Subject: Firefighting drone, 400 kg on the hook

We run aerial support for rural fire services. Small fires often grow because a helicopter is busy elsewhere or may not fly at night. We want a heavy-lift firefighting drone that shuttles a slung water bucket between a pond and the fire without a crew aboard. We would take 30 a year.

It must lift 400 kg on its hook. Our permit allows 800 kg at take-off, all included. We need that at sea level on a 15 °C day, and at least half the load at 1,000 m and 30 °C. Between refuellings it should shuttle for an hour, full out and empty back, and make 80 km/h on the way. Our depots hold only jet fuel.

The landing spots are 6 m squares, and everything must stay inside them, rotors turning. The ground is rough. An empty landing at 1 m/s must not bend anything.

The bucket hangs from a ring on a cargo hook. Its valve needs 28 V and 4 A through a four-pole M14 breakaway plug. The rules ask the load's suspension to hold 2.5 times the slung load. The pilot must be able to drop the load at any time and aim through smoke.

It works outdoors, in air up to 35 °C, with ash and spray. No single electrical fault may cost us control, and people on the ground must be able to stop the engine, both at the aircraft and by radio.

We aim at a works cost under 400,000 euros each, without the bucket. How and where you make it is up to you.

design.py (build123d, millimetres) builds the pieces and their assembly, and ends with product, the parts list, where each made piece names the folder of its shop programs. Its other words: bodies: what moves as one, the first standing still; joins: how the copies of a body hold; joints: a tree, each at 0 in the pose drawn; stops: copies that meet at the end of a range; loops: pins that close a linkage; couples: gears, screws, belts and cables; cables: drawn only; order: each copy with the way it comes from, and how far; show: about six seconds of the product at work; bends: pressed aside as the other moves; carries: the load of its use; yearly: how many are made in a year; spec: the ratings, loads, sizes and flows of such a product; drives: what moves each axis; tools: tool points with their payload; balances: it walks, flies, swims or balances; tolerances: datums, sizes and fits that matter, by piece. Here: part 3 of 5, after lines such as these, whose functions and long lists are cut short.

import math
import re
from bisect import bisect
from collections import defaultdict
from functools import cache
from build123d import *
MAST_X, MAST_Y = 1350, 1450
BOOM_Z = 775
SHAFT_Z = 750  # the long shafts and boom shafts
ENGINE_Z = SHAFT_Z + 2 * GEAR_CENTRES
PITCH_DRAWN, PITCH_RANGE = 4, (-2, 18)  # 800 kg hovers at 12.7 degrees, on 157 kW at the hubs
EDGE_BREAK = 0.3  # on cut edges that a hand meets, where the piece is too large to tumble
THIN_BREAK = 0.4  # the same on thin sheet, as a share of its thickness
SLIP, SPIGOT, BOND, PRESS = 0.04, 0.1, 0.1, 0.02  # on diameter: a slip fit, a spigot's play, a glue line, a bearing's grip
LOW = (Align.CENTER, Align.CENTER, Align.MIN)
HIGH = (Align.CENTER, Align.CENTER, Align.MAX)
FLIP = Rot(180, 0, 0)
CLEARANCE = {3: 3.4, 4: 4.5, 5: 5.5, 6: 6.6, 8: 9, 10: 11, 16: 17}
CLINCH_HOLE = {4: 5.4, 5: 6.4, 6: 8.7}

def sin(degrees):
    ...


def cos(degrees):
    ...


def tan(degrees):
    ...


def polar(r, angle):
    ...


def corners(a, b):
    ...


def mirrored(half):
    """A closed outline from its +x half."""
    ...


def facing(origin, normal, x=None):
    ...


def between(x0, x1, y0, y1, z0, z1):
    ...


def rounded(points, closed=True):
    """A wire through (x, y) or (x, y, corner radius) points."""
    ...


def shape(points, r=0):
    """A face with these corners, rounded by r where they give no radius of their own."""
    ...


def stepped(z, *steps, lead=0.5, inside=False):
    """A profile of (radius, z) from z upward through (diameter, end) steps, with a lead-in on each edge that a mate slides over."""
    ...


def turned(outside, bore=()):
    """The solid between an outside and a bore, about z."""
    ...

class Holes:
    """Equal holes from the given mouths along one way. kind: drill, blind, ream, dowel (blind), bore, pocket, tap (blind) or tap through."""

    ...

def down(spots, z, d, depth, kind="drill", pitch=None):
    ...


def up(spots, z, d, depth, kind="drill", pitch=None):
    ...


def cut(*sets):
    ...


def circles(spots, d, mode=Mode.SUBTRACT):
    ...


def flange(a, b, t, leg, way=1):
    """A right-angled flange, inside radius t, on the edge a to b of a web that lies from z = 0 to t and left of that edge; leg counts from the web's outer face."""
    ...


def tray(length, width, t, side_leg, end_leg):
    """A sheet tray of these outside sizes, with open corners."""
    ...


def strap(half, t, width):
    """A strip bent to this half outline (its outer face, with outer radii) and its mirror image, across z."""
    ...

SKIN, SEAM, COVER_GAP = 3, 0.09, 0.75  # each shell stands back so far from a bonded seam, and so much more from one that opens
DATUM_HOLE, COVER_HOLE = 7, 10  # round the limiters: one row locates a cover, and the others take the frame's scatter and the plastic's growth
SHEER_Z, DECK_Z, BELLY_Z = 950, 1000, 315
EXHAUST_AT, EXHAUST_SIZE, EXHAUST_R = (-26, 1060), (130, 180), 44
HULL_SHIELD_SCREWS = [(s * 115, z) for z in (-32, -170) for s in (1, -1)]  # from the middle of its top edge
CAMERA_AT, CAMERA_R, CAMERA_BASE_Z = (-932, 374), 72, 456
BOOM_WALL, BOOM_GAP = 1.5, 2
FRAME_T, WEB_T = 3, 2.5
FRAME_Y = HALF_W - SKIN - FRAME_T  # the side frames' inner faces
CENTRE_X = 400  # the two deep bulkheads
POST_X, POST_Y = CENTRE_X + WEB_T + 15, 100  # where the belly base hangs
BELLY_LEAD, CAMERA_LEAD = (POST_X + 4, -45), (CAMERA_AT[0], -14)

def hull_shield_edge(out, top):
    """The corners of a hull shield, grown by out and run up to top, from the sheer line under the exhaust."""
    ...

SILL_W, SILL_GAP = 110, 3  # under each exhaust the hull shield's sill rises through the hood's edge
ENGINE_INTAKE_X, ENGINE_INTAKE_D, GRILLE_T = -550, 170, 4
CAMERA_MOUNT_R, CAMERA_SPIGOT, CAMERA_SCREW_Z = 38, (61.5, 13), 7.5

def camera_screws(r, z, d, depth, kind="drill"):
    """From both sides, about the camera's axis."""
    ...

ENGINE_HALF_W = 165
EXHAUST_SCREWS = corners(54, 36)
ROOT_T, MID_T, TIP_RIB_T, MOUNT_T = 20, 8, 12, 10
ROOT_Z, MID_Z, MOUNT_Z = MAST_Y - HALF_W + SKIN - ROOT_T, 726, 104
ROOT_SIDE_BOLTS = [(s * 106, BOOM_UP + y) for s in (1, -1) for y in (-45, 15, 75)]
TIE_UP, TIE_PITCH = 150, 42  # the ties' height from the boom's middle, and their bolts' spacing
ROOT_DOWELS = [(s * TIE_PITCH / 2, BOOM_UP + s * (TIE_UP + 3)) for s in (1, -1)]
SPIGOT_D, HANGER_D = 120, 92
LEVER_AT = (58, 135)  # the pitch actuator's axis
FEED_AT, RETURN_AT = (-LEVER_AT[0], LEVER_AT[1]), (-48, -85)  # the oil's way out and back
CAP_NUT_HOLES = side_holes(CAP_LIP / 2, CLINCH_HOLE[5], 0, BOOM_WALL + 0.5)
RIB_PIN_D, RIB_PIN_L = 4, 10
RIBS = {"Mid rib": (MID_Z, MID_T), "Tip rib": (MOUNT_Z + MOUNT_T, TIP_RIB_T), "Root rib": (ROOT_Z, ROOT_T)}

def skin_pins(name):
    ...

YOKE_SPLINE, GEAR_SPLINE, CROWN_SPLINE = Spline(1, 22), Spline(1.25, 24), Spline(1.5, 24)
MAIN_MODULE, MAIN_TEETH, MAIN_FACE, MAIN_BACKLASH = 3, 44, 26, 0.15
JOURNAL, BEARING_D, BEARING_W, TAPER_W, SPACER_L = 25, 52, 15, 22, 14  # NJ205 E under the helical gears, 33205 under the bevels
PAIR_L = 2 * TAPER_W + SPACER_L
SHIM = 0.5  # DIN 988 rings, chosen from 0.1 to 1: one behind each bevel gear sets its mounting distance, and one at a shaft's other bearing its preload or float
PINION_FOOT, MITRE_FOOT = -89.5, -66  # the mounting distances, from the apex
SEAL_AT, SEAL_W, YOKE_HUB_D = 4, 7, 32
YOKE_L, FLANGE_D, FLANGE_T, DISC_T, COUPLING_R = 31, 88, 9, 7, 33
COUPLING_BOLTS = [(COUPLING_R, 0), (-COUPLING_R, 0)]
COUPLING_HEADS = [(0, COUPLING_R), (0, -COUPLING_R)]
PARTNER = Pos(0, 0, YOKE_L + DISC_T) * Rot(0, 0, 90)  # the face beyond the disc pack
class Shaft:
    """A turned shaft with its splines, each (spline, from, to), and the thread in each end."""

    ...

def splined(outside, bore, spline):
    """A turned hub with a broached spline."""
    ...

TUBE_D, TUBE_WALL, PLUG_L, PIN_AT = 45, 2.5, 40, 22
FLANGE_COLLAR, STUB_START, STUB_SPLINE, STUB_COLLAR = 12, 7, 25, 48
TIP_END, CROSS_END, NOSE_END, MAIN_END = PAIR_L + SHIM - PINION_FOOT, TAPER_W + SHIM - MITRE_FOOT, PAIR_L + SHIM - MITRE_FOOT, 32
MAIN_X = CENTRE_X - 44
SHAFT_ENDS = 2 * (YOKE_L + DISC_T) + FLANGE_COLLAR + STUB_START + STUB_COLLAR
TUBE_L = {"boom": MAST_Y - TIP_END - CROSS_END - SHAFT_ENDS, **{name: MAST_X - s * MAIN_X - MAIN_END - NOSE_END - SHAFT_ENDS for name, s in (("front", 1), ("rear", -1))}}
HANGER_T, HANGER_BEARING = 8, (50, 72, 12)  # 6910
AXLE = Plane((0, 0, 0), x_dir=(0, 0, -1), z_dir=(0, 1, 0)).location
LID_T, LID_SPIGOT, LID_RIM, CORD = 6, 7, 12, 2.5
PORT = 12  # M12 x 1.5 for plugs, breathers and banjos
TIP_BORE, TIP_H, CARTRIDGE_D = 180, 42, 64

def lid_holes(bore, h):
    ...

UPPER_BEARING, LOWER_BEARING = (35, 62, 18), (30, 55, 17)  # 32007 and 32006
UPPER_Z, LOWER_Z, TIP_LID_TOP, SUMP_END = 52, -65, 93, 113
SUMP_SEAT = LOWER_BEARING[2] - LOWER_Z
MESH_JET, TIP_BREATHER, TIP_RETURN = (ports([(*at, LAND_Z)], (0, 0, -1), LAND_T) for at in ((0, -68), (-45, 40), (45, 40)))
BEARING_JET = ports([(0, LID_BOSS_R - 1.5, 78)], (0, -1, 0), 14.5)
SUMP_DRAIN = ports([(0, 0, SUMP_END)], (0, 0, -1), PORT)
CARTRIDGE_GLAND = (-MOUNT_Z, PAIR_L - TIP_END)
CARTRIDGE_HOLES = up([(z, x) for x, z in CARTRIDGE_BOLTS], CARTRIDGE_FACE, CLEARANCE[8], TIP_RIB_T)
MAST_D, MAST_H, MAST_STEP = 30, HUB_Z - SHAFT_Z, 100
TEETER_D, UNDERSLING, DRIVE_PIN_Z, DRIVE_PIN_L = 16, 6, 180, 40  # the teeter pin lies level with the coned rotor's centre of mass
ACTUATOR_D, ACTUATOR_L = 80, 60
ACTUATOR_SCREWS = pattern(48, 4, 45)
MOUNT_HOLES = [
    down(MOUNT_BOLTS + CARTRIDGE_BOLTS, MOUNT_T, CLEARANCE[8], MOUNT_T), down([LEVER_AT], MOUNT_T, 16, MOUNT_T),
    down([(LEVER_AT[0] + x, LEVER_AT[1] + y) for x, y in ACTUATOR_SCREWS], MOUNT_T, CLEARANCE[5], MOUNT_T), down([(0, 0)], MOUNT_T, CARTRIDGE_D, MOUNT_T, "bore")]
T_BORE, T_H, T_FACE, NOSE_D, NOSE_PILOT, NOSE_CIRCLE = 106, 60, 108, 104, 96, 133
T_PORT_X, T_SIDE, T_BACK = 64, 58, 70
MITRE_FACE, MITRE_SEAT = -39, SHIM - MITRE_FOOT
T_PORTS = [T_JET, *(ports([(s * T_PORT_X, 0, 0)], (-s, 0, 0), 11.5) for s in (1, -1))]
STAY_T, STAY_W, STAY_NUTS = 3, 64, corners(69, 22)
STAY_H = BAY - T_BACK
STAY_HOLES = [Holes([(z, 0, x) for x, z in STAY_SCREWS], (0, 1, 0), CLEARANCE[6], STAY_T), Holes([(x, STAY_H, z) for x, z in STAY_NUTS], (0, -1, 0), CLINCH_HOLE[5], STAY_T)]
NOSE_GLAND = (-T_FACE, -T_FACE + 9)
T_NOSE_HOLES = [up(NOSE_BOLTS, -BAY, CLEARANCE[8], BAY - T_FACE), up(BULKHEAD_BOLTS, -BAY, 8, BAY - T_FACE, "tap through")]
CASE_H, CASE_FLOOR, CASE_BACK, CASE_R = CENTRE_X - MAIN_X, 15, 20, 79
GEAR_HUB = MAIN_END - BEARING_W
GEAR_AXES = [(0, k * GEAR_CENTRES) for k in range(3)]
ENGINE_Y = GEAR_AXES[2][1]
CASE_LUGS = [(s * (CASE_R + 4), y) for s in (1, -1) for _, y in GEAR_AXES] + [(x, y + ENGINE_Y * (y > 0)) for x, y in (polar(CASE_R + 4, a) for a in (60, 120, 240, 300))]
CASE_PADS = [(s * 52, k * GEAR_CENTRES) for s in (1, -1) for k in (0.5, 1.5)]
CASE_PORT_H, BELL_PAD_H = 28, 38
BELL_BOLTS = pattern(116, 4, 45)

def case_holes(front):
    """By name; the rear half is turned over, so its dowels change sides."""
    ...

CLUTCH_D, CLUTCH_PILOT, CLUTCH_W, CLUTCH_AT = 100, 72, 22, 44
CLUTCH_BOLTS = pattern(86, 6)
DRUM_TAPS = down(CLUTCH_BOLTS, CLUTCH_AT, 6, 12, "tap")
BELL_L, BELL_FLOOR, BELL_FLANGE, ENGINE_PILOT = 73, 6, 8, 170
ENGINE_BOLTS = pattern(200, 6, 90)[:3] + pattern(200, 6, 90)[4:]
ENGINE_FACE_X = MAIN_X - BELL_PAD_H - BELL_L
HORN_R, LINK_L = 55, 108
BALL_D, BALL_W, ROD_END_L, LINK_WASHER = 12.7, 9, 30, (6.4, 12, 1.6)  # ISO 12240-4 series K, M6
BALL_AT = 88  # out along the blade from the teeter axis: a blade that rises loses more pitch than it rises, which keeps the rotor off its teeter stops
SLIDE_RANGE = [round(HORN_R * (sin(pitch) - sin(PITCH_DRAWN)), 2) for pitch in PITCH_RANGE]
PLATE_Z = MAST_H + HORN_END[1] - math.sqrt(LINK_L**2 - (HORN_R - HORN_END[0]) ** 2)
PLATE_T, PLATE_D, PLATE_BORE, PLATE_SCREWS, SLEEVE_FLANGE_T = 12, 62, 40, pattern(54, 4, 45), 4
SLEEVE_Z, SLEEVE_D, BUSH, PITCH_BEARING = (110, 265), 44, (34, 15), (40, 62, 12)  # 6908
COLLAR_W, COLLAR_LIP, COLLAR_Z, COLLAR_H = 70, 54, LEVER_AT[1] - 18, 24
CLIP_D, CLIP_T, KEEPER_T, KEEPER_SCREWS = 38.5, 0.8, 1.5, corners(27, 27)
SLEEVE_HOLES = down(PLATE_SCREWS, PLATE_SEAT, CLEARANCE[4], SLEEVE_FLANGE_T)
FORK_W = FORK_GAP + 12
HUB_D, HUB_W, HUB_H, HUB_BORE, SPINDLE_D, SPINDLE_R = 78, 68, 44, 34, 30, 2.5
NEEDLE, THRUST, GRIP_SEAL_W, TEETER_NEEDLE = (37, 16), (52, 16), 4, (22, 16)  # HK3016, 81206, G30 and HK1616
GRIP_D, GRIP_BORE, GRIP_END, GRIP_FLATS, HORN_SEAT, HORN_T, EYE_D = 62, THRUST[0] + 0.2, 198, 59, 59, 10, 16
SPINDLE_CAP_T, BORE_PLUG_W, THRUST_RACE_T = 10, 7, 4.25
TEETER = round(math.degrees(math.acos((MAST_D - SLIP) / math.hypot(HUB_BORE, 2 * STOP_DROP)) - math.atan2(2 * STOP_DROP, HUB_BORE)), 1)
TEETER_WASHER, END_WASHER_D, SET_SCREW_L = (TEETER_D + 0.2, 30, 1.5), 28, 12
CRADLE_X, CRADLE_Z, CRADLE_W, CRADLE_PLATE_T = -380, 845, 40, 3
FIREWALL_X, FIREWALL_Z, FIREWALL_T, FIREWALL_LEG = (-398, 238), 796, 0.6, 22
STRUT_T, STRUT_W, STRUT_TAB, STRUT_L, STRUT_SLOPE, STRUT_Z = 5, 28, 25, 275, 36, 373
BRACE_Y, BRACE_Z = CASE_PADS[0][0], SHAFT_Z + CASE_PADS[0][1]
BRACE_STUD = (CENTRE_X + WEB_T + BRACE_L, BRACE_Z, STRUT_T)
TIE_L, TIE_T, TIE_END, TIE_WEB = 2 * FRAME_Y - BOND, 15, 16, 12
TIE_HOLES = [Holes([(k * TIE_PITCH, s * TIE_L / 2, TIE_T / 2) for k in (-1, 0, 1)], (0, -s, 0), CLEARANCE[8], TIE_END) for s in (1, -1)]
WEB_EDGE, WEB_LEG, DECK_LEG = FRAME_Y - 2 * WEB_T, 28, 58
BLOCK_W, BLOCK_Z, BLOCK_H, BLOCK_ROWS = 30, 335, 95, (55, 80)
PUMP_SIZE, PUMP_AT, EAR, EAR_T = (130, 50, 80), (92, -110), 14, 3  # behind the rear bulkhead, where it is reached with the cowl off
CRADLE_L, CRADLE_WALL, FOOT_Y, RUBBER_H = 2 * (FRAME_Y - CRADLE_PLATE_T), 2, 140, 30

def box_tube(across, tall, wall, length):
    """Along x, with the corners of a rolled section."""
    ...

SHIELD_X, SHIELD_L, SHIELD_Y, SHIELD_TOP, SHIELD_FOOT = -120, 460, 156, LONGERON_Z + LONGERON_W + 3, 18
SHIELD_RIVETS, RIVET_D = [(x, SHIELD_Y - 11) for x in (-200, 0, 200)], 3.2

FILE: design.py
HULL_SHIELD_T, SILL_TOP, SILL_LEG = 0.5, SHIELD_TOP + 3 - SHEER_Z, 20
HULL_PAD_T = SKIN - HULL_SHIELD_T


def hull_shield_blank():
    """One hole locates it, and the others let it grow when hot."""
    with BuildSketch() as blank:
        add(shape(hull_shield_edge(0, -SEAM)))
        circles(HULL_SHIELD_SCREWS[:1], DATUM_HOLE)
        circles(HULL_SHIELD_SCREWS[1:], COVER_HOLE - 1)
    return blank.sketch


def make_hull_shield(brushed=True):
    """It takes the exhaust's heat in the hull's place, and its sill laps over longeron and heat shield; y counts from the sheer line, and z points inboard."""
    with BuildPart() as shield:
        with BuildSketch():
            add(hull_shield_blank())
            Rectangle(SILL_W, 2 * (SILL_TOP - 2 * HULL_SHIELD_T))
        extrude(amount=HULL_SHIELD_T)
        add(flange(*mirrored([(SILL_W / 2, SILL_TOP - 2 * HULL_SHIELD_T)]), HULL_SHIELD_T, SILL_LEG))
        if brushed:
            rim = [f for f in shield.faces() if f.area < HULL_SHIELD_T * f.outer_wire().length / 2]
            chamfer([e for f in rim for e in f.edges() if e.length > 1.1 * HULL_SHIELD_T and not e.is_closed], THIN_BREAK * HULL_SHIELD_T)
    return shield.part


def make_shield_insulation():
    """It parts the hull shield from the side frame; heat-proof silicone bonds it to the shield and seals its edges."""
    with BuildPart() as pad:
        extrude(hull_shield_blank(), HULL_PAD_T)
    return pad.part


STRAP_T, STRAP_W, STRAP_Z, STRAP_R = 2, 50, 330, 80
LINER_T, TANK_PAD = 3, (40, 110, 15)  # foam between the tank and all metal, drawn as it is squeezed
TANK_PAD_AT = (92, 495)
TANK_X, TANK_TOP, TANK_FALL, TANK_WALL, TANK_EDGE_R = CENTRE_X - TANK_PAD[2], 700, (185, 605), 3.5, 20
SLING_X, KEEPER_X = (-240, 0, 240), (-240, 150)
TANK_PORTS = down([(-120, -110), (100, -110)], TANK_TOP, 25, TANK_WALL + 1)  # pickup, filler with vent


def make_tank_sling():
    return strap([(FRAME_Y, 160), (FRAME_Y, 0, STRAP_R)], STRAP_T, STRAP_W)


def make_tank_keeper():
    return strap([(FRAME_Y, 60), (FRAME_Y, 0, 2 * STRAP_T)], STRAP_T, STRAP_W)


def tank_body(wall=0):
    """Its top falls away under the main gearbox."""
    side, floor = FRAME_Y - STRAP_T - LINER_T - wall, STRAP_Z + STRAP_T + LINER_T
    with BuildPart() as body:
        with BuildSketch(Plane.XZ):
            add(shape([(-TANK_X, floor - 20), (TANK_X, floor - 20), (TANK_X, TANK_FALL[1], 30), (TANK_FALL[0], TANK_TOP, 30), (-TANK_X, TANK_TOP, 30)]))
            if wall:
                offset(amount=-wall)
        extrude(amount=FRAME_Y, both=True)
        with BuildSketch(Plane.YZ):
            add(shape(mirrored([(side, floor + wall, STRAP_R - STRAP_T - LINER_T - wall), (side, TANK_TOP + 20)])))
        extrude(amount=TANK_X + 20, both=True, mode=Mode.INTERSECT)
        ends, sides = body.faces().filter_by(Axis.X), body.faces().filter_by(Axis.Y)
        rim = [e for f in ends for e in f.edges() if e.center().Z < floor + STRAP_R] + [e for f in sides for e in f.edges() if e.center().Z > floor + STRAP_R]
        fillet(rim, TANK_EDGE_R - wall)
    return body.part


def make_fuel_tank():
    with BuildPart() as tank:
        add(tank_body())
        add(tank_body(TANK_WALL), mode=Mode.SUBTRACT)
        cut(TANK_PORTS)
    return tank.part


# ================================================================ belly base, hook beams and skids
BASE_L, BASE_W, BASE_T, BASE_Z = 900, 280, 1.5, 245
BASE_LEGS = (BELLY_Z + 4 - BASE_Z, BELLY_Z - 1 - BASE_Z)  # its sides and its ends
KEEL_W, KEEL_H, KEEL_WALL, KEEL_L = 30, 60, 3, 880
KEEL_Z = BASE_Z + BASE_T + KEEL_H / 2
POSTS, POST_D = corners(POST_X, POST_Y), 22
HOOK_X, HOOK_BAR_D, HOOK_W = 0, 25, 40
ALTIMETER_X, BUCKET_SOCKET_X = 290, -170
KEEL_HOLES = [down([(s * POST_X, 0) for s in (1, -1)], KEEL_H / 2, POST_D + 0.5, 2 * KEEL_WALL), up([(s * POST_X, 0) for s in (1, -1)], -KEEL_H / 2, CLEARANCE[10], KEEL_WALL),
              Holes([(HOOK_X, -KEEL_W / 2, 0)], (0, 1, 0), HOOK_BAR_D, KEEL_W, "ream")]


def make_belly_base():
    with BuildPart() as base:
        add(tray(BASE_L, BASE_W, BASE_T, *BASE_LEGS))
        with BuildSketch():
            circles(POSTS, CLEARANCE[10], Mode.ADD)
            circles([(BELLY_LEAD[0], -BELLY_LEAD[1])], 14, Mode.ADD)
            circles([(BUCKET_SOCKET_X, 0)], 14.3, Mode.ADD)
            with Locations((HOOK_X, 0)):
                RectangleRounded(190, 70, 15)
            with Locations((ALTIMETER_X, 0)):
                RectangleRounded(60, 60, 10)
        extrude(amount=BASE_T, mode=Mode.SUBTRACT)
    return base.part


def make_keel_beam():
    with BuildPart() as beam:
        add(box_tube(KEEL_W, KEEL_H, KEEL_WALL, KEEL_L))
        cut(*KEEL_HOLES)
    return beam.part


POST_Z = BASE_Z + BASE_T + KEEL_WALL
POST_L, POST_WALL = BLOCK_Z - POST_Z, 5
HOOK_BAR = Shaft(stepped(0.5 - POST_Y - KEEL_W / 2, (HOOK_BAR_D - SLIP, POST_Y + KEEL_W / 2 - 0.5)), [], (12, 12))
HOOK_SPACER = stepped(HOOK_W / 2, (34, POST_Y - KEEL_W / 2)), stepped(HOOK_W / 2, (HOOK_BAR_D + 0.5, POST_Y - KEEL_W / 2), inside=True)


def make_belly_post():
    with BuildPart() as post:
        with BuildSketch():
            Circle(POST_D / 2)
            Circle(POST_D / 2 - POST_WALL, mode=Mode.SUBTRACT)
        extrude(amount=POST_L)
    return post.part


def make_hook_bar():
    return HOOK_BAR.solid()


def make_hook_spacer():
    return turned(*HOOK_SPACER)


SKID_D, SKID_WALL, CROSS_WALL, SKID_Y, SKID_BEND_R = 35, 2, 4, 400, 105  # the toughened cross tubes spring back from 8 g, a landing at 1.2 m/s
SKID_FLAT, SKID_RISE, SKID_TOE = 1070, 42, 88
RAIL_W, RAIL_WALL, RAIL_L = 25, 3, 880
CROSS_X, LEG_SLOPE, COPE = 350, 70, 7
CROSS_Z = BASE_Z - RAIL_W - SKID_D / 2
LEG_L = (CROSS_Z - SKID_D / 2) / sin(LEG_SLOPE) - SKID_BEND_R * tan(LEG_SLOPE / 2) - COPE
CROSS_FLAT = 2 * (SKID_Y - (CROSS_Z - SKID_D / 2) / tan(LEG_SLOPE) - SKID_BEND_R * tan(LEG_SLOPE / 2))
RAIL_HOLES = [down([(s * POST_X, 0) for s in (1, -1)], RAIL_W / 2, CLEARANCE[10], RAIL_WALL), up([(s * POST_X, 0) for s in (1, -1)], -RAIL_W / 2, 18, 2 * RAIL_WALL)]


def bow_end(flat, angle, leg):
    """Where a bow's +x leg ends."""
    run = SKID_BEND_R * tan(angle / 2)
    return (flat / 2 + run + (run + leg) * cos(angle), (run + leg) * sin(angle))


def bow(flat, angle, leg, wall):
    """A tube along x whose two ends are bent toward +y."""
    end, corner = bow_end(flat, angle, leg), flat / 2 + SKID_BEND_R * tan(angle / 2)
    path = rounded([end, (corner, 0, SKID_BEND_R), (-corner, 0, SKID_BEND_R), (-end[0], end[1])], closed=False)
    with BuildPart() as tube:
        with BuildSketch(Plane(path @ 0, z_dir=path % 0)):
            Circle(SKID_D / 2)
            Circle(SKID_D / 2 - wall, mode=Mode.SUBTRACT)
        sweep(path=path)
    return tube.part


def make_skid():
    return bow(SKID_FLAT, SKID_RISE, SKID_TOE, SKID_WALL)


COPES = down([(s * SKID_Y, CROSS_Z - SKID_D / 2) for s in (1, -1)], SKID_D / 2, SKID_D + 0.25, SKID_D + 1)


def make_cross_tube():
    with BuildPart() as tube:
        add(bow(CROSS_FLAT, LEG_SLOPE, LEG_L, CROSS_WALL))
        cut(COPES)
    return tube.part


def make_skid_rail():
    with BuildPart() as rail:
        add(box_tube(RAIL_W, RAIL_W, RAIL_WALL, RAIL_L))
        cut(*RAIL_HOLES)
        r = RAIL_HOLES[1].d / 2
        add([Solid.make_cone(r + 2 * EDGE_BREAK, r - EDGE_BREAK, 3 * EDGE_BREAK, Plane(m - Vector(0, 0, EDGE_BREAK))) for m in RAIL_HOLES[1].mouths], mode=Mode.SUBTRACT)
    return rail.part


# ================================================================ equipment trays
TRAY_L, TRAY_T, TRAY_Z, TRAY_LEG, TRAY_X = 380, 1.5, 832, 25, {"front": 950, "rear": -975}
# size, and places on the tray; each case has an ear at both ends, and its socket on top
EQUIPMENT = {
    "front": {"Engine controller": ((156, 110, 45), [(-86, -110)]), "Mission computer": ((130, 110, 45), [(100, -110)]),
              "Flight controller": ((88, 45, 30), [(-120, -25), (0, -25)]), "Radio": ((80, 55, 25), [(122, -12), (122, 120)]), "Stop receiver": ((80, 45, 25), [(122, 54)])},
    "rear": {"Battery": ((180, 76, 110), [(-40, -126), (-40, 126)]), "Oil cooler": ((150, 150, 70), [(90, 0)]), "Gear oil unit": ((150, 150, 110), [(-92, 0)]),
             "Start contactor": ((60, 50, 55), [(126, 126)]), "Battery isolator": ((80, 60, 40), [(126, -126)])}}
BOARD_SIZE, BOARD_T, BOARDS_AT, STANDOFF_H = (200, 80), 2, [(-70, 126), (-70, 43)], 10
BOARD_HOLES = corners(95, 35) + [(32, 0), (-32, 0)]
BOARD_SPOTS = [(x + u, y + v) for x, y in BOARDS_AT for u, v in BOARD_HOLES]


def ears(size, at=(0, 0)):
    return [(at[0] + s * (size[0] + EAR) / 2, at[1]) for s in (1, -1)]


def tray_nuts(name):
    return [spot for size, places in EQUIPMENT[name].values() for at in places for spot in ears(size, at)]


def equipment_tray(name):
    with BuildPart() as shelf:
        add(tray(TRAY_L, 2 * FRAME_Y, TRAY_T, TRAY_LEG, 12))
        with BuildSketch():
            circles(tray_nuts(name), CLINCH_HOLE[5], Mode.ADD)
            if name == "front":
                circles(BOARD_SPOTS, 4.2, Mode.ADD)
            else:
                circles(EQUIPMENT[name]["Oil cooler"][1] + EQUIPMENT[name]["Gear oil unit"][1], 136, Mode.ADD)
        extrude(amount=TRAY_T, mode=Mode.SUBTRACT)
    return shelf.part


def make_avionics_tray():
    return equipment_tray("front")


def make_battery_tray():
    return equipment_tray("rear")


def make_power_board():
    with BuildPart() as board:
        with BuildSketch():
            Rectangle(*BOARD_SIZE)
            circles(BOARD_HOLES, 3.2)
        extrude(amount=BOARD_T)
    return board.part


# ================================================================ bought parts
CAP_HEADS = {3: (5.5, 2.5), 4: (7, 3), 5: (8.5, 4), 6: (10, 5), 8: (13, 6), 10: (16, 8), 12: (18, 10), 16: (24, 14)}  # across, key
BUTTON_HEADS = {4: (7.6, 2.2, 2.5), 5: (9.5, 2.75, 3)}
LIMITER_L, LIMITER_FLANGE = SKIN + 0.3, 0.8
END_WASHER, THICK_WASHER, BLADE_WASHER = (9, END_WASHER_D, 3), (13, 35, 5), (13, 24, 2.5)


def ring(bore, outside, width, z=0):
    return turned([(outside / 2, z), (outside / 2, z + width)], [(bore / 2, z), (bore / 2, z + width)] * bool(bore))


def hexagon(across, z0, z1):
    with BuildPart() as prism:
        with BuildSketch(Plane.XY.offset(z0)):
            RegularPolygon(across / 2, 6, major_radius=False)
        extrude(amount=z1 - z0)
    return prism.part


def headed(head, key, *shank):
    """A screw from its head's profile, the size of its key, and the (diameter, length) steps of its shank."""
    with BuildPart() as screw:
        add(turned(head))
        for d, length in shank:
            Cylinder(d / 2, length, align=HIGH)
        add(hexagon(key, head[-1][1] * 0.45, head[-1][1]), mode=Mode.SUBTRACT)
    return screw.part


def make_cap_screw(d, length):
    return headed([(CAP_HEADS[d][0] / 2, 0), (CAP_HEADS[d][0] / 2, d)], CAP_HEADS[d][1], (d, length))


def make_button_screw(d, length):
    across, high, key = BUTTON_HEADS[d]
    return headed([(across / 2, 0), (across / 2, 0.5), (0.38 * across, 0.7 * high), (0.25 * across, high)], key, (d, length))


def make_limiter():
    """A flanged sleeve that takes a screw's preload past a plastic cover."""
    return turned([(3.45, 0), (3.45, LIMITER_L), (7, LIMITER_L), (7, LIMITER_L + LIMITER_FLANGE)], [(2.65, 0), (2.65, LIMITER_L + LIMITER_FLANGE)])


def make_tapping_screw():
    return headed([(4, 0), (4, 2), (2.6, 3.5)], 2.5, (4.2, 13))


def make_set_screw():
    with BuildPart() as screw:
        add(turned(stepped(-SET_SCREW_L, (8, 0), lead=0.6)))
        add(hexagon(4, -4.7, 0), mode=Mode.SUBTRACT)
    return screw.part


def make_rivet():
    head = [(RIVET_D / 2, 0), (2.8, 0), (2.3, 1.1), (0.1, 1.9)]
    return turned([(r, -2 * FIREWALL_T - z) for r, z in head[::-1]] + head)


ROD_END_TAP = Holes([(ROD_END_L, 0, 0)], (-1, 0, 0), 6, 12, "tap")
TURNBUCKLE_L, TURNBUCKLE_HEX, THIN_NUT_H = LINK_L - 40, 6, 3


def make_rod_end():
    """About its ball, with the shank toward +x."""
    with BuildPart() as end:
        Cylinder(10, 6.75)
        add(ALONG_X * turned([(3, 7), (5, 12), (5, ROD_END_L - 6), (6.5, ROD_END_L - 5), (6.5, ROD_END_L)]))
        Sphere(BALL_D / 2 + 0.03, mode=Mode.SUBTRACT)
        cut(ROD_END_TAP)
    return end.part


def make_rod_end_ball():
    with BuildPart() as ball:
        Sphere(BALL_D / 2)
        Box(BALL_D + 1, BALL_D + 1, BALL_W, mode=Mode.INTERSECT)
        Cylinder(3.02, BALL_D, mode=Mode.SUBTRACT)
    return ball.part


def make_turnbuckle():
    with BuildPart() as rod:
        Cylinder(3, TURNBUCKLE_L)
        add(hexagon(10, -TURNBUCKLE_HEX / 2, TURNBUCKLE_HEX / 2))
    return rod.part


def hex_headed(across, high, d, length):
    with BuildPart() as bolt:
        add(hexagon(across, 0, high))
        Cylinder(d / 2, length, align=HIGH)
    return bolt.part


def make_blade_bolt():
    return hex_headed(18, 7.5, 12, 80)


PORT_L, BANJO_H = 12, 18


def make_port_plug(high=6, reach=PORT_L):
    """Drain plug, breather, banjo or speed pickup."""
    return hex_headed(17, high, PORT, reach)


def make_nut(d, across, high):
    with BuildPart() as nut:
        add(hexagon(across, 0, high))
        Cylinder(d / 2, 4 * d, mode=Mode.SUBTRACT)
    return nut.part


def make_clinch_nut():
    return turned([(CLINCH_HOLE[5] / 2, -0.9), (CLINCH_HOLE[5] / 2, 0), (4.35, 0), (4.35, 2)], [(2.5, -0.9), (2.5, 2)])


def make_o_ring(bore):
    return Solid.make_torus((bore + CORD) / 2, CORD / 2)


# bore, outside, width, and the diameter between the rings
BEARINGS = {"NJ205": (JOURNAL, BEARING_D, BEARING_W, 39), "33205": (JOURNAL, BEARING_D, TAPER_W, 39), "32007": (*UPPER_BEARING, 48), "32006": (*LOWER_BEARING, 43), "6908": (*PITCH_BEARING, 51), "6910": (*HANGER_BEARING, 61)}
SHIMS = {"NJ205": (42, 52), "33205": (25, 35), "32007": (35, 45), "32006": (30, 42)}  # a taper bearing's lies under its cone, clear of the cage


def make_bearing_ring(size, outer):
    bore, outside, width, between_rings = BEARINGS[size]
    return ring(between_rings + 0.1, outside, width) if outer else ring(bore, between_rings, width)


def make_shim(size):
    return ring(SHIMS[size][0] + 0.1, SHIMS[size][1] - 0.15, SHIM)


def make_lip_seal(shaft, outside):
    lip = shaft / 2 - 0.2
    return turned([(outside / 2 + 0.12, 0), (outside / 2 + 0.12, SEAL_W)], [(lip + 2.2, 0), (lip + 2.2, 2.5), (lip, 3.5), (lip + 2.2, 4.5), (lip + 2.2, SEAL_W)])


def make_grip_seal():
    lip = SPINDLE_D / 2 - 0.1
    return turned([(NEEDLE[0] / 2 + 0.05, 0), (NEEDLE[0] / 2 + 0.05, GRIP_SEAL_W)], [(lip + 1, 0), (lip, GRIP_SEAL_W - 1), (lip + 1, GRIP_SEAL_W)])


def make_bore_plug():
    """Its cup lies over the spindle's screw, which so can't back out."""
    return turned(stepped(0, (GRIP_BORE + 0.2, BORE_PLUG_W)), [(23, 0), (23, BORE_PLUG_W - 2)])


def make_hanger_rubber():
    """Its lips hold the bearing's outer ring."""
    _, outside, width, _ = BEARINGS["6910"]
    rim, seat, lip = HANGER_D / 2 + 0.3, outside / 2 + 0.01, outside / 2 - 1.5
    return turned([(seat + 3, -2), (rim, 0), (rim, width), (seat + 3, width + 2)], [(lip, -2), (lip, 0), (seat, 0), (seat, width), (lip, width), (lip, width + 2)])


def make_retaining_ring():
    with BuildPart() as clip:
        add(ring(CLIP_D, 44, CLIP_T))
        add(between(0, 30, -1.5, 1.5, 0, CLIP_T), mode=Mode.SUBTRACT)
    return clip.part


def make_disc_pack():
    with BuildPart() as pack:
        add(ring(46, FLANGE_D - 4, 2, DISC_T / 2 - 1))
        with Locations(*COUPLING_BOLTS, *COUPLING_HEADS):
            Cylinder(7, DISC_T, align=LOW)
            Cylinder(4.1, DISC_T, align=LOW, mode=Mode.SUBTRACT)
    return pack.part


CLUTCH_SINK = 7


def make_sprag_clutch():
    """Drawn locked, as one piece"""
    with BuildPart() as clutch:
        add(splined(stepped(-3, (CLUTCH_PILOT - SLIP, 0), (CLUTCH_D, CLUTCH_W)), [], CROWN_SPLINE))
        cut(down(CLUTCH_BOLTS, CLUTCH_W, CLEARANCE[6], CLUTCH_W), down(CLUTCH_BOLTS, CLUTCH_W, 11, CLUTCH_SINK))
    return clutch.part


ACTUATOR_TAPS = up(ACTUATOR_SCREWS, -MOUNT_Z, 5, 12, "tap")
ACTUATOR_FRONT = ACTUATOR_L - MOUNT_Z
ACTUATOR_OUTPUT = Shaft(stepped(ACTUATOR_FRONT - 10, (32, -FORK_W / 2), (YOKE_SPLINE.d, FORK_W / 2 - 2)), [(YOKE_SPLINE, 1 - FORK_W / 2, FORK_W / 2 - 2)], (None, 8))


def make_actuator_case():
    with BuildPart() as case:
        add(turned(stepped(-MOUNT_Z, (ACTUATOR_D, ACTUATOR_FRONT), lead=2), [(16.03, ACTUATOR_FRONT - 10.05), (16.03, ACTUATOR_FRONT)]))
        cut(ACTUATOR_TAPS, up([(0, 0)], -MOUNT_Z, 14, 5))
    return case.part


# the turboshaft's x and diameter from intake to output, about its axis
ENGINE_LINE = [(ENGINE_INTAKE_X, 200), (-540, 230), (-440, 230), (-425, 190), (-345, 190), (-325, 300), (-260, 300), (-245, 270), (-225, 290), (-110, 290), (-95, 230), (70, 230), (85, 170), (125, 170),
               (150, 230), (ENGINE_FACE_X - 10, 230), (ENGINE_FACE_X, 218), (ENGINE_FACE_X, ENGINE_PILOT - 0.1), (ENGINE_FACE_X + 5, ENGINE_PILOT - 0.1)]
ENGINE_SUMP = (-300, -120, -110, 110, -218, -60)  # accessory gearbox with starter-generator
FOOT_Z, FOOT_T = CRADLE_Z + CRADLE_W / 2 + RUBBER_H, 10
EXHAUSTS = [facing((EXHAUST_AT[0], s * ENGINE_HALF_W, EXHAUST_AT[1] - ENGINE_Z), (0, s, 0), (-s, 0, 0)) for s in (-1, 1)]
ENGINE_TAPS = [Holes([(ENGINE_FACE_X, y, z) for y, z in ENGINE_BOLTS], (-1, 0, 0), 8, 16, "tap"),
               *(Holes([(at * Pos(x, y)).position for x, y in EXHAUST_SCREWS], -Plane(at).z_dir, 6, 12, "tap") for at in EXHAUSTS)]
ALONG_X = Plane.YZ.location


def make_engine():
    with BuildPart() as engine:
        add(ALONG_X * turned([(d / 2, x) for x, d in ENGINE_LINE], [(27, ENGINE_FACE_X - 20.05), (27, ENGINE_FACE_X - 9.95), (25.03, ENGINE_FACE_X - 9.95), (25.03, ENGINE_FACE_X + 5)]))
        with BuildSketch(Plane.XZ), Locations((EXHAUST_AT[0], EXHAUST_AT[1] - ENGINE_Z)):
            RectangleRounded(*EXHAUST_SIZE, EXHAUST_R)
        extrude(amount=ENGINE_HALF_W, both=True)
        add(between(*ENGINE_SUMP))
        add(ALONG_X * ring(60, ENGINE_INTAKE_D, 30, ENGINE_INTAKE_X), mode=Mode.SUBTRACT)
        add(between(-320, -200, -45, 45, 100, 180))
        with Locations((CRADLE_X, 0, FOOT_Z - ENGINE_Z)):
            Box(36, 2 * FOOT_Y + 36, FOOT_T, align=LOW)
            Box(20, 150, 100, align=LOW)
        for at in EXHAUSTS:
            add(at * between(-38, 38, -70, 62, -50, 1), mode=Mode.SUBTRACT)
        cut(*ENGINE_TAPS, up([(CRADLE_X, s * FOOT_Y) for s in (1, -1)], FOOT_Z - ENGINE_Z, CLEARANCE[8], FOOT_T))
    return engine.part


ENGINE_OUTPUT = Shaft(stepped(-20, (53.9, -10), (50, 8), (CROWN_SPLINE.neck, 11), (CROWN_SPLINE.d, 34)), [(CROWN_SPLINE, 11, 34)], (None, None))
RUBBER_TAPS = [up([(0, 0)], 0, 8, 11, "tap"), down([(0, 0)], RUBBER_H, 8, 11, "tap")]


def make_engine_mount():
    with BuildPart() as mount:
        add(turned([(20, 0), (20, 3), (17, 10), (17, RUBBER_H - 10), (20, RUBBER_H - 3), (20, RUBBER_H)]))
        cut(*RUBBER_TAPS)
    return mount.part


HOOK_PIVOT, HOOK_THROAT, HOOK_SLOT, HOOK_OPEN = (-55, -50), (0, -60), -32, 70


def make_cargo_hook():
    """About its bar, with y up."""
    with BuildPart() as hook:
        with BuildSketch():
            add(shape([(80, 28, 20), (-80, 28, 20), (-80, -66, 12), (-32, -66, 6), (-32, -30, 6), (48, -30, 6), (48, -48, 3), (80, -48, 10)]))
            circles([(0, 0)], HOOK_BAR_D)
            circles([HOOK_PIVOT], 14)
        extrude(amount=HOOK_W / 2, both=True)
        add(between(-85, -25, -75, HOOK_SLOT, -8.1, 8.1), mode=Mode.SUBTRACT)
    return hook.part


def make_load_beam():
    """Open, its heel meets the roof of its slot."""
    x, y = HOOK_THROAT
    heel = tuple(Vector(HOOK_PIVOT) + Vector(polar((HOOK_SLOT - HOOK_PIVOT[1]) / sin(50), 130 + HOOK_OPEN)))[:2]
    with BuildPart() as beam:
        with BuildSketch():
            add(shape([HOOK_PIVOT, (-46, -42, 4), (x, y - 1, 25), (50, -48.05, 4), (70, -48.05, 2), (70, -58, 4), (x, y - 20, 40), (-58, -61), heel]))
            circles([HOOK_PIVOT], 26, Mode.ADD)
        extrude(amount=8, both=True)
        with Locations(HOOK_PIVOT):
            Cylinder(6.97, HOOK_W)
    return beam.part


CAMERA_TAPS = camera_screws(CAMERA_SPIGOT[0] / 2, CAMERA_SCREW_Z, 4, 8, "tap")
CAMERA_BASE_H = 14


def make_camera_base():
    with BuildPart() as base:
        add(turned(stepped(-CAMERA_BASE_H, (2 * CAMERA_MOUNT_R, 0), CAMERA_SPIGOT)))
        cut(*CAMERA_TAPS, up([(0, 0)], -CAMERA_BASE_H, 30, 6))
    return base.part


def make_camera_ball():
    """It looks ahead and down."""
    neck = CAMERA_BASE_Z - CAMERA_BASE_H - CAMERA_AT[1]
    with BuildPart() as ball:
        Sphere(CAMERA_R)
        add(between(-50, 50, -50, 50, neck - 0.3, CAMERA_R + 1), mode=Mode.SUBTRACT)
        add(ring(0, 72, 20, neck - 20.3))
        add(ring(0, 29.94, 10, neck - 4.05))
        cut(Holes([(CAMERA_R * cos(35), 0, -CAMERA_R * sin(35))], (-cos(35), 0, sin(35)), 50, 8))
    return ball.part


SOCKET_H = 8


def make_case(size):
    """An equipment case with two ears and a socket."""
    with BuildPart() as case:
        with BuildSketch():
            RectangleRounded(size[0] + 2 * EAR, size[1], 4)
            circles(ears(size), CLEARANCE[5])
        extrude(amount=EAR_T)
        with BuildSketch():
            RectangleRounded(*size[:2], 4)
        extrude(amount=size[2])
        add(ring(0, 24, SOCKET_H, size[2]))
    return case.part


def make_tank_fitting(head, high, reach):
    """A nut in its head draws its bung out against the port, whatever the wall's thickness."""
    port = TANK_PORTS.d / 2
    return turned([(port - 1.5, -reach), (port - 1.5, -15), (port + 0.04, -14), (port + 0.04, 0), *stepped(0, (head, high), lead=1)])


def make_sling_liner():
    return strap([(FRAME_Y - STRAP_T, 150), (FRAME_Y - STRAP_T, 0, STRAP_R - STRAP_T)], LINER_T, STRAP_W)


def make_pad(wide, long, thick):
    return between(-wide / 2, wide / 2, -long / 2, long / 2, 0, thick)

def make_grommet(wall, play):
    low, high = -play, wall + play
    return turned([(13, low - 2), (13, low), (10.1, low), (10.1, high), (13, high), (13, high + 2)], [(7.2, low - 2), (7.2, high + 2)])


def make_skid_plug():
    """Its ribs are drawn as a plain shank, as they lie when pressed in"""
    return turned(stepped(-14, (SKID_D - 2 * SKID_WALL + 0.08, 0), (SKID_D, 3), lead=1))


def make_rail_plug():
    """It covers a rail's sawn end and keeps the water out"""
    with BuildPart() as plug:
        with BuildSketch():
            RectangleRounded(RAIL_W, RAIL_W, 1.5 * RAIL_WALL)
        extrude(amount=2)
        with BuildSketch():
            RectangleRounded(RAIL_W - 2 * RAIL_WALL + 0.08, RAIL_W - 2 * RAIL_WALL + 0.08, 0.5 * RAIL_WALL)
        extrude(amount=-12)
        chamfer([e for k in (0, -1) for e in plug.faces().sort_by(Axis.Z)[k].edges()], 1)
    return plug.part


def make_fitting(head, high, *shank):
    """A panel fitting: its head stands on z = 0, and its (diameter, length) steps reach through the wall."""
    with BuildPart() as fitting:
        add(turned(stepped(0, (head, high), lead=1)))
        for d, length in shank:
            Cylinder(d / 2, length, align=HIGH)
    return fitting.part


# ================================================================ where each copy lies, and the order of assembly
PLACES, BODIES, JOINS, ORDER = defaultdict(list), defaultdict(list, frame=[]), [], []
JOINTS, STOPS, LOOPS, COUPLES, DRIVES, BENDS = [], [], [], [], [], []
HERE, TURNED_OVER, QUARTER = Location(), Rot(0, 180, 0), Rot(0, 0, 90)
UP, DOWN, FORE, AFT, LEFT, RIGHT = (0, 0, 1), (0, 0, -1), (1, 0, 0), (-1, 0, 0), (0, 1, 0), (0, -1, 0)


def point(frame, *at):
    return [round(c, 4) for c in (frame * Pos(*at)).position]


def heading(frame, way):
    return [round(c, 6) for c in (Location((0, 0, 0), frame.orientation) * Pos(*way)).position]


def join(kind, copy, *others):
    JOINS.extend([copy, other, kind] for other in others)


def joint(name, kind, on, moves, frame, at=(0, 0, 0), axis=UP, **words):
    JOINTS.append({"name": name, "type": kind, "on": on, "moves": moves, "at": point(frame, *at), "axis": heading(frame, axis), **words})


def stops(name, ends, between_copies):
    STOPS.extend({"joint": name, "at": at, "between": between_copies} for at in ends)


class Bench:
    """Copies that are put together as a group; places and ways count in its frame."""

    def __init__(self, name, frame=HERE, body="frame", steps=None):
        self.name, self.frame, self.body, self.steps = name, frame, body, [] if steps is None else steps

    def group(self, name, at=HERE, body=None):
        return Bench(f"{self.name} {name}".strip(), self.frame * at, body or self.body)

    def copy(self, name, at=HERE, body=None):
        name += ", thread lock" * name.startswith("Screw M")
        PLACES[name].append(self.frame * at)
        BODIES[body or self.body].append(copy := f"{name}-{len(PLACES[name])}")
        return copy

    def step(self, copies, way=UP, travel=300, at=HERE):
        self.steps.append({"put": copies, "from": heading(self.frame * at, way), "travel": travel})
        return copies

    def put(self, name, at=HERE, way=UP, travel=300, body=None, **joins):
        """The way counts in the copy's own frame; joins name the copies that it is pressed, glued or welded to."""
        copy = self.step([self.copy(name, at, body)], way, travel, at)[0]
        for kind, others in joins.items():
            join(kind, copy, *([others] if isinstance(others, str) else others))
        return copy

    def screws(self, name, places, body=None, back=0):
        """With back, each is lowered beside a long shaft, so far behind its place."""
        if not back:
            self.step([self.copy(name, at, body) for at in places], UP, int(size[1]) + 12 if (size := re.search(r"\dx(\d+)", name)) else 25, places[0])
        for at in places if back else []:
            self.steps.append({"put": [self.copy(name, at, body)], "path": [heading(at, (0, 0, back)), [0, math.copysign(118, at.position.Y + 1), 0], [0, 0, 400]]})

    def lowered(self, name, places, back):
        """Screws that come down from above, so far behind their places."""
        self.steps.extend({"put": [self.copy(name, at)], "path": [heading(self.frame * at, (0, 0, back)), [0, 0, 700]]} for at in places)

    def bearing(self, size, z, way, turning, still=None, at=HERE, travel=400):
        """Gives the inner and the outer ring."""
        return self.step([self.copy(f"Bearing {size} {name} ring", at * Pos(0, 0, z), body) for name, body in (("inner", turning), ("outer", still))], way, travel, at)

    def shim(self, size, z, way, body=None, at=HERE):
        self.put("Shim {}x{}".format(*SHIMS[size]), at * Pos(0, 0, z), way, body=body)

    def grommet(self, name, at):
        self.steps.append({"put": [self.copy(name, at)], "in_place": "opened"})

    def cover_screws(self, seats):
        """Each seat lies on the metal under a cover."""
        for at in seats:
            self.put("Limiter", at, travel=15)
            self.screws("Cover screw M5x10, nylon patch", [at * Pos(0, 0, LIMITER_L + LIMITER_FLANGE)])

    def o_ring(self, d, span):
        self.steps.append({"put": [self.copy(f"O-ring {d - 4}", Pos(0, 0, sum(span) / 2))], "in_place": "opened"})

    def take(self, group, way=UP, travel=400, first=None):
        """Puts a group in; the ways count in the group's frame, and first is a move out of its place before it is lifted."""
        ORDER.append({"group": group.name, "steps": group.steps})
        moves = {"path": [heading(group.frame, first), heading(group.frame, [travel * c for c in way])]} if first else {"from": heading(group.frame, way), "travel": travel}
        self.steps.append({"put": [f"@{group.name}"], **moves})

    def end_screw(self, at, d, body=None):
        self.put("End washer" if d == 8 else "Thick washer", at, travel=120, body=body)
        self.screws("Screw M8x20" if d == 8 else "Screw M12x25", [at * Pos(0, 0, (END_WASHER if d == 8 else THICK_WASHER)[2])], body)

    def seal(self, end, housing):
        self.put("Shaft seal", end * Pos(0, 0, SEAL_AT), press=housing)

    def yoke(self, end, body, name="Yoke"):
        """The spline and the washer's face are sealed with anaerobic compound."""
        self.put(name, end, body=body)
        self.end_screw(end * Pos(0, 0, YOKE_L), 8, body)

    def disc(self, end):
        """The disc pack, bolted to the flange beyond it."""
        self.put("Disc pack", end * Pos(0, 0, YOKE_L), DOWN)
        self.screws("Screw M8x16", [end * Pos(x, y, YOKE_L) * FLIP for x, y in COUPLING_HEADS])

    def couple(self, end, body, back=0):
        self.screws("Screw M8x16", [end * Pos(x, y, YOKE_L + DISC_T) for x, y in COUPLING_BOLTS], body, back)


def slide_coupling(bench, end, body):
    coupling = bench.group(f"slide coupling {len(PLACES['Disc pack']) + 1}", end, body)
    coupling.put("Yoke", PARTNER * Pos(0, 0, YOKE_L) * FLIP)
    coupling.disc(HERE)
    return coupling


def drive_shaft(bench, name, end, body, hanger):
    """From the gearbox end that it is bolted to; gives the group, its rubber ring and the end that it slides into."""
    shaft = bench.group(f"{name} shaft", end, body)
    start = PARTNER * Pos(0, 0, FLANGE_COLLAR)
    stub = start * Pos(0, 0, TUBE_L[name] + STUB_COLLAR) * FLIP
    tube = shaft.put(f"{name.capitalize()} shaft", start)
    flange_copy = shaft.put("Tube flange", PARTNER, DOWN, glue=tube)
    sleeve = shaft.put("Hanger sleeve", Pos(0, 0, hanger - 6), travel=1500, glue=tube)
    inner, outer = shaft.bearing("6910", hanger - 6, UP, body, "frame", travel=1500)
    join("press", inner, sleeve)
    rubber = shaft.put("Hanger rubber", Pos(0, 0, hanger - 6), travel=1500, body="frame", snap=outer)
    stub_copy = shaft.put("Spline stub", stub, DOWN, glue=tube)
    for plug, at in ((flange_copy, start * Pos(0, 0, PIN_AT)), (stub_copy, stub * Pos(0, 0, STUB_COLLAR + PIN_AT))):
        shaft.put("Shaft pin", at * facing((-TUBE_D / 2, 0, 0), FORE), travel=80, press=plug)
    shaft.disc(HERE)
    return shaft, rubber, Pos(0, 0, TUBE_L[name] + SHAFT_ENDS) * FLIP


def fill_cartridge(bench, housing, end, shaft_name, body):
    """The shaft on its two bearings, with shim, spacer and seal."""
    first = bench.bearing("33205", TAPER_W + SPACER_L - end, UP, body)
    bench.shim("33205", PAIR_L - end, UP, body)
    shaft = bench.put(shaft_name, body=body)
    bench.put("Bearing spacer", Pos(0, 0, TAPER_W - end), DOWN, body=body)
    second = bench.bearing("33205", -end, DOWN, body)
    join("press", shaft, first[0], second[0])
    join("press", housing, first[1], second[1])
    bench.seal(Pos(0, 0, -end) * FLIP, housing)
    return shaft


def close_lid(bench, lid, at, bore, h):
    lid.o_ring(bore, (h - LID_SPIGOT, h))
    bench.take(lid)
    bench.screws("Screw M6x16", [at * head for head in lid_holes(bore, h).heads()])


def main_gearbox(bench):
    """The NJ205 bearings come apart: the inner rings are pressed onto the shafts, rib to the gear, and the outer rings with their rollers into the case halves, which then slide over them."""
    box = bench.group("main gearbox", Pos(MAIN_X, 0, SHAFT_Z) * ALONG_X)
    bodies = ("long shafts", "idler", "engine output")
    axes = [Pos(*at) * Rot(0, 0, 90 + k % 2 * 180 / MAIN_TEETH) for k, at in enumerate(GEAR_AXES)]
    sides = {True: HERE, False: TURNED_OVER}
    train, gears = box.group("gears"), []
    for at, body, shaft_name, gear_name in zip(axes, bodies, ("Output shaft", "Idler shaft", "Input shaft"), ("Main gear", "Idler gear", "Main gear")):
        wheel = box.group(shaft_name.lower(), at, body)
        shaft = wheel.put(shaft_name)
        gears.append(wheel.put(gear_name))
        for side in sides.values():
            wheel.put("Bearing NJ205 inner ring", side * Pos(0, 0, GEAR_HUB), press=shaft)
        train.take(wheel, FORE)
        joint(body, "hinge", "frame", body, wheel.frame)
    COUPLES.extend({"follows": bodies[k], "drive": bodies[k + 1], "ratio": -1, "between": gears[k:k + 2]} for k in (1, 0))
    for front, at in sides.items():
        half, holes = box if front else box.group("rear half", at), case_holes(front)
        case = half.put("Front case" if front else "Rear case")
        for axis in GEAR_AXES:
            half.shim("NJ205", MAIN_END, DOWN, at=Pos(*axis))
            half.put("Bearing NJ205 outer ring", Pos(*axis, GEAR_HUB), DOWN, press=case)
        for mouth in holes["seals"].mouths:
            half.seal(Pos(mouth.X, mouth.Y, MAIN_END), case)
        for name, head in zip(("Breather", "Speed pickup") if front else ("Return banjo", "Jet banjo", "Jet banjo"), holes["ports"].heads()):
            half.screws(name, [head])
        if front:
            for mouth in holes["dowels"].mouths:
                box.put("Dowel", Pos(mouth) * Pos(0, 0, -8), DOWN, press=case)
        box.take(*((train, DOWN) if front else (half, UP)))
    box.screws("Screw M6x30", [TURNED_OVER * Pos(x, y, CASE_BACK) for x, y in CASE_LUGS])
    bell = TURNED_OVER * Pos(0, ENGINE_Y, BELL_PAD_H)
    box.put("Bell housing", bell)
    box.screws("Screw M8x20", [bell * Pos(x, y, BELL_FLOOR) for x, y in BELL_BOLTS])
    ends = {s: axes[0] * Rot(90 - 90 * s, 0, 0) * Pos(0, 0, MAIN_END) for s in (1, -1)}
    for end in ends.values():
        box.yoke(end, bodies[0])
    clutch = axes[2] * FLIP * Pos(0, 0, MAIN_END)
    box.yoke(clutch, bodies[2], "Clutch drum")
    box.put("Sprag clutch", clutch * Pos(0, 0, CLUTCH_AT), body=bodies[2])
    box.screws("Screw M6x25", [clutch * head for head in DRUM_TAPS.heads(CLUTCH_W - CLUTCH_SINK)], bodies[2])
    bench.take(box, LEFT, 700, first=(0, 0, -35))
    bench.screws("Screw M8x16", [box.frame * Pos(x, y, CASE_H + WEB_T) for x, y in CASE_PADS[1::2]])
    return {s: box.frame * end for s, end in ends.items()}


def stud_nuts(bench, side, studs):
    bench.screws("Lock nut M6", [facing((x, side * (FRAME_Y - t), z), (0, -side, 0), FORE) for x, z, t in studs])


def gearbox_brace(bench, side):
    at = facing((CENTRE_X + WEB_T, side * BRACE_Y, BRACE_Z), (0, 0, -side), (0, side, 0))
    bench.steps.append({"put": [bench.copy("Gearbox brace", at)], "path": [[0, -side * 20, 0], [20, 0, 0], [0, 0, 400]]})
    bench.screws("Screw M8x22", [at * facing((0, STRUT_T, 0), LEFT)])
    stud_nuts(bench, side, [BRACE_STUD])


def t_box(bench, fore, name):
    """The rear box is the front one turned over, so the cross shafts turn opposite ways."""
    body = f"{name} cross shaft"
    box = bench.group(f"{name} T-box", facing((fore * MAST_X, 0, SHAFT_Z), LEFT, (0, 0, fore)))
    box.put("T housing")
    cross = box.group("cross shaft", body=body)
    shaft, gear = cross.put("Cross shaft"), cross.put("Mitre gear", QUARTER, DOWN)
    for side, at in (("right", TURNED_OVER), ("left", HERE)):
        cross.shim("33205", -MITRE_FOOT, UP, at=at)
        lid = box.group(f"{side} lid", at)
        lid_copy = lid.put("T lid")
        inner, outer = lid.bearing("33205", MITRE_SEAT, DOWN, body)
        join("press", inner, shaft)
        join("press", outer, lid_copy)
        lid.seal(Pos(0, 0, CROSS_END), lid_copy)
        close_lid(box, lid, at, T_BORE, T_H)
        if side == "right":
            box.take(cross)
    for end in (at * Pos(0, 0, CROSS_END) for at in (TURNED_OVER, HERE)):
        box.yoke(end, body)
        box.take(slide_coupling(box, end, body))
        box.couple(end, body)
    nose_at = facing((0, 0, 0), LEFT, FORE)
    nose = box.group("nose", nose_at)
    fill_cartridge(nose, nose.put("T nose"), NOSE_END, "T input shaft", "long shafts")
    nose.yoke(Pos(0, 0, -NOSE_END) * FLIP, "long shafts")
    driver = nose.put("Input mitre", QUARTER, body="long shafts")
    nose.end_screw(Pos(0, 0, MITRE_FACE), 12, "long shafts")
    nose.o_ring(NOSE_D, NOSE_GLAND)
    box.take(nose, DOWN)
    box.screws("Screw M8x25", [nose_at * head for head in T_NOSE_HOLES[0].heads()])
    for plug, holes in zip(("Jet banjo", *("Breather", "Return banjo")[::fore]), T_PORTS):
        box.screws(plug, holes.heads())
    bench.take(box, (fore, 0, 0), 600, first=(0, STAY_H - 2.5, 0))
    bench.screws("Screw M8x16", [nose.frame * head for head in T_NOSE_HOLES[1].heads(WEB_T)], back=90)
    bench.couple(nose.frame * Pos(0, 0, -NOSE_END) * FLIP, "long shafts", 60)
    stay = bench.group(f"{name} stay", box.frame * Pos(0, T_BACK, 0) * Rot(0, 90, 0))
    stay_copy = stay.put("T stay")
    for seat in STAY_HOLES[1].heads(-STAY_T):
        stay.put("Clinch nut", seat * FLIP, travel=20, press=stay_copy)
    bench.take(stay, (0, 0, fore))
    bench.screws("Screw M6x12", [stay.frame * head * FLIP for head in STAY_HOLES[0].heads(-STAY_T)])
    bench.lowered("Screw M5x10", [stay.frame * head for head in STAY_HOLES[1].heads(WEB_T)], DECK_LEG + 15)
    joint(body, "hinge", "frame", body, box.frame)
    COUPLES.append({"follows": body, "drive": "long shafts", "ratio": -fore, "between": [gear, driver]})


ON_BOOM, PINION_END = Plane.XZ.location, AXLE * Pos(0, 0, -TIP_END) * FLIP


def boom(bench, name, tip):
    """Gives the mid rib."""
    group = bench.group(f"{name} boom", tip * ON_BOOM)
    skin = group.put("Boom skin")
    ribs = {}
    for rib, (z, _) in RIBS.items():
        ribs[rib] = group.put(rib, Pos(0, 0, z), DOWN if rib == "Tip rib" else UP, 700, glue=skin)
        for holes in skin_pins(rib):
            group.put("Rib pin", holes.heads(-RIB_PIN_L)[0], travel=20, press=ribs[rib])
    for x, y in ROOT_DOWELS:
        group.put("Dowel", Pos(x, y, ROOT_Z + ROOT_T + FRAME_T - 16.2), press=ribs["Root rib"])
    for holes in CAP_NUT_HOLES:
        group.put("Clinch nut", holes.heads(-BOOM_WALL)[0] * FLIP, travel=20, press=skin)
    bench.take(group, DOWN, 300)
    bench.screws("Screw M8x20", [group.frame * Pos(x, y, ROOT_Z + ROOT_T + FRAME_T + WEB_T) for x, y in ROOT_SIDE_BOLTS])
    for at in (LEVER_AT, FEED_AT, RETURN_AT):
        bench.grommet("Grommet", group.frame * Pos(*at, ROOT_Z + ROOT_T))
    return ribs["Mid rib"]


def boom_tie(bench, fore, level):
    at = Pos(fore * MAST_X, 0, BOOM_Z + level * TIE_UP - TIE_T / 2)
    bench.put("Boom tie", at, travel=500)
    for holes in TIE_HOLES:
        bench.screws("Screw M8x35", [at * head * FLIP for head in holes.heads(-TIE_END)])


def tip_gearbox(box, name, cross, turned_to):
    """Gives the mast, the crown wheel and the pinion."""
    body = f"{name} rotor"
    box.put("Tip housing")
    lid = box.group("lid")
    lid_copy = lid.put("Tip lid")
    lid.put("Mast seal", Pos(0, 0, TIP_LID_TOP - SEAL_W), press=lid_copy)
    close_lid(box, lid, HERE, TIP_BORE, TIP_H)
    for plug, holes in (("Jet banjo", MESH_JET), ("Jet banjo", BEARING_JET), ("Breather", TIP_BREATHER)):
        box.screws(plug, holes.heads())
    box.put("Mount plate", ON_BOOM * Pos(0, 0, MOUNT_Z))
    cartridge = box.group("cartridge", AXLE)
    pinion = fill_cartridge(cartridge, cartridge.put("Cartridge"), TIP_END, "Pinion", cross)
    cartridge.o_ring(CARTRIDGE_D, CARTRIDGE_GLAND)
    box.take(cartridge, DOWN)
    box.screws("Screw M8x35", [AXLE * head for head in CARTRIDGE_HOLES.heads()])
    box.yoke(PINION_END, cross)
    mast = box.group("mast", turned_to, body)
    mast_copy, crown = mast.put("Mast"), mast.put("Crown wheel", way=DOWN)
    mast.shim("32006", LOWER_Z, DOWN)
    lower = mast.bearing("32006", -SUMP_SEAT, DOWN, body, "frame")
    mast.end_screw(Pos(0, 0, -SUMP_SEAT) * FLIP, 12)
    mast.shim("32007", UPPER_Z - SHIM, UP)
    upper = mast.bearing("32007", UPPER_Z, UP, body, "frame")
    box.take(mast, DOWN, 450)
    sump = box.group("sump", TURNED_OVER)
    sump_copy = sump.put("Sump")
    sump.screws("Drain plug", SUMP_DRAIN.heads())
    sump.screws("Return banjo", TIP_RETURN.heads())
    close_lid(box, sump, TURNED_OVER, TIP_BORE, TIP_H)
    join("press", mast_copy, lower[0], upper[0])
    join("press", lower[1], sump_copy)
    join("press", upper[1], lid_copy)
    joint(body, "hinge", "frame", body, box.frame)
    return mast_copy, crown, pinion


LEVER_RANGE = [round(math.degrees(math.atan(travel / LEVER_AT[0])), 1) for travel in SLIDE_RANGE]
# the collective's range, and what teetering adds at each end
FEATHER_RANGE = [round(math.degrees(math.asin(sin(pitch) + s * sin(TEETER) * BALL_AT / HORN_R)) - PITCH_DRAWN, 1) for pitch, s in zip(PITCH_RANGE, (-1, 1))]


def pitch_control(box, name, turned_to, hand, mast):
    sleeve, collar, lever = (f"{name} {part}" for part in ("sleeve", "collar", "lever"))
    slider = box.group("slider", turned_to, sleeve)
    sleeve_copy = slider.put("Pitch sleeve")
    for z, way in ((SLEEVE_Z[0], DOWN), (SLEEVE_Z[1] - BUSH[1], UP)):
        slider.put("Sleeve bush", Pos(0, 0, z), way, press=sleeve_copy)
    slider.put("Pitch plate", Pos(0, 0, PLATE_Z) * Rot(90 - 90 * hand, 0, 0), (0, 0, hand))
    slider.screws("Screw M4x10", [head * FLIP for head in SLEEVE_HOLES.heads(-SLEEVE_FLANGE_T)])
    standing = box.group("collar", Pos(0, 0, COLLAR_Z), collar)
    collar_copy = standing.put("Pitch collar")
    for way in (LEFT, RIGHT):
        standing.put("Dowel", facing((0, way[1] * COLLAR_LIP / 2, LEVER_AT[1] - COLLAR_Z), way), press=collar_copy)
    inner, outer = standing.bearing("6908", 0, DOWN, sleeve)
    standing.put("Bearing keeper", FLIP)
    standing.screws("Screw M4x10", [FLIP * Pos(x, y, KEEPER_T) for x, y in KEEPER_SCREWS])
    join("press", inner, sleeve_copy)
    join("press", outer, collar_copy)
    slider.take(standing, DOWN)
    slider.steps.append({"put": [slider.copy("Retaining ring", Pos(0, 0, COLLAR_Z - CLIP_T))], "in_place": "wound"})
    box.take(slider)
    pin = box.put("Drive pin", turned_to * facing((0, -DRIVE_PIN_L / 2, DRIVE_PIN_Z), LEFT), travel=60, body=f"{name} rotor", press=mast)
    actuator = box.group("actuator", facing((LEVER_AT[0], 0, LEVER_AT[1]), LEFT, FORE))
    unit = actuator.step([actuator.copy("Pitch actuator"), actuator.copy("Actuator output", body=lever)])
    actuator.put("Pitch lever", body=lever)
    actuator.end_screw(Pos(0, 0, FORK_W / 2), 8, lever)
    box.take(actuator, FORE)
    box.screws("Screw M5x20", [ON_BOOM * Pos(0, 0, MOUNT_Z) * head for head in MOUNT_HOLES[2].heads()])
    joint(f"{name} pitch", "hinge", "frame", lever, actuator.frame, range=LEVER_RANGE)
    DRIVES.append({"joint": f"{name} pitch", "by": unit, "rated": 45, "peak": 90, "speed": 90, "brake": True})
    joint(collar, "slide", "frame", collar, box.frame, (0, 0, LEVER_AT[1]), range=SLIDE_RANGE)
    stops(collar, SLIDE_RANGE, [sleeve_copy, pin])
    joint(sleeve, "hinge", collar, sleeve, standing.frame)
    LOOPS.append({"between": [sleeve, f"{name} rotor"], "type": "slot", "at": point(slider.frame, 0, DRIVE_PIN_L / 2 - 2, DRIVE_PIN_Z), "axis": heading(slider.frame, LEFT), "along": list(UP)})
    LOOPS.append({"between": [lever, collar], "type": "slot", "at": point(box.frame, 0, 0, LEVER_AT[1]), "axis": heading(box.frame, LEFT), "along": heading(box.frame, FORE)})


def blade_frames(hand):
    return [Rot(0, 0, turn) * facing((0, 0, MAST_H), FORE, (0, hand, 0)) for turn in (0, 180)]
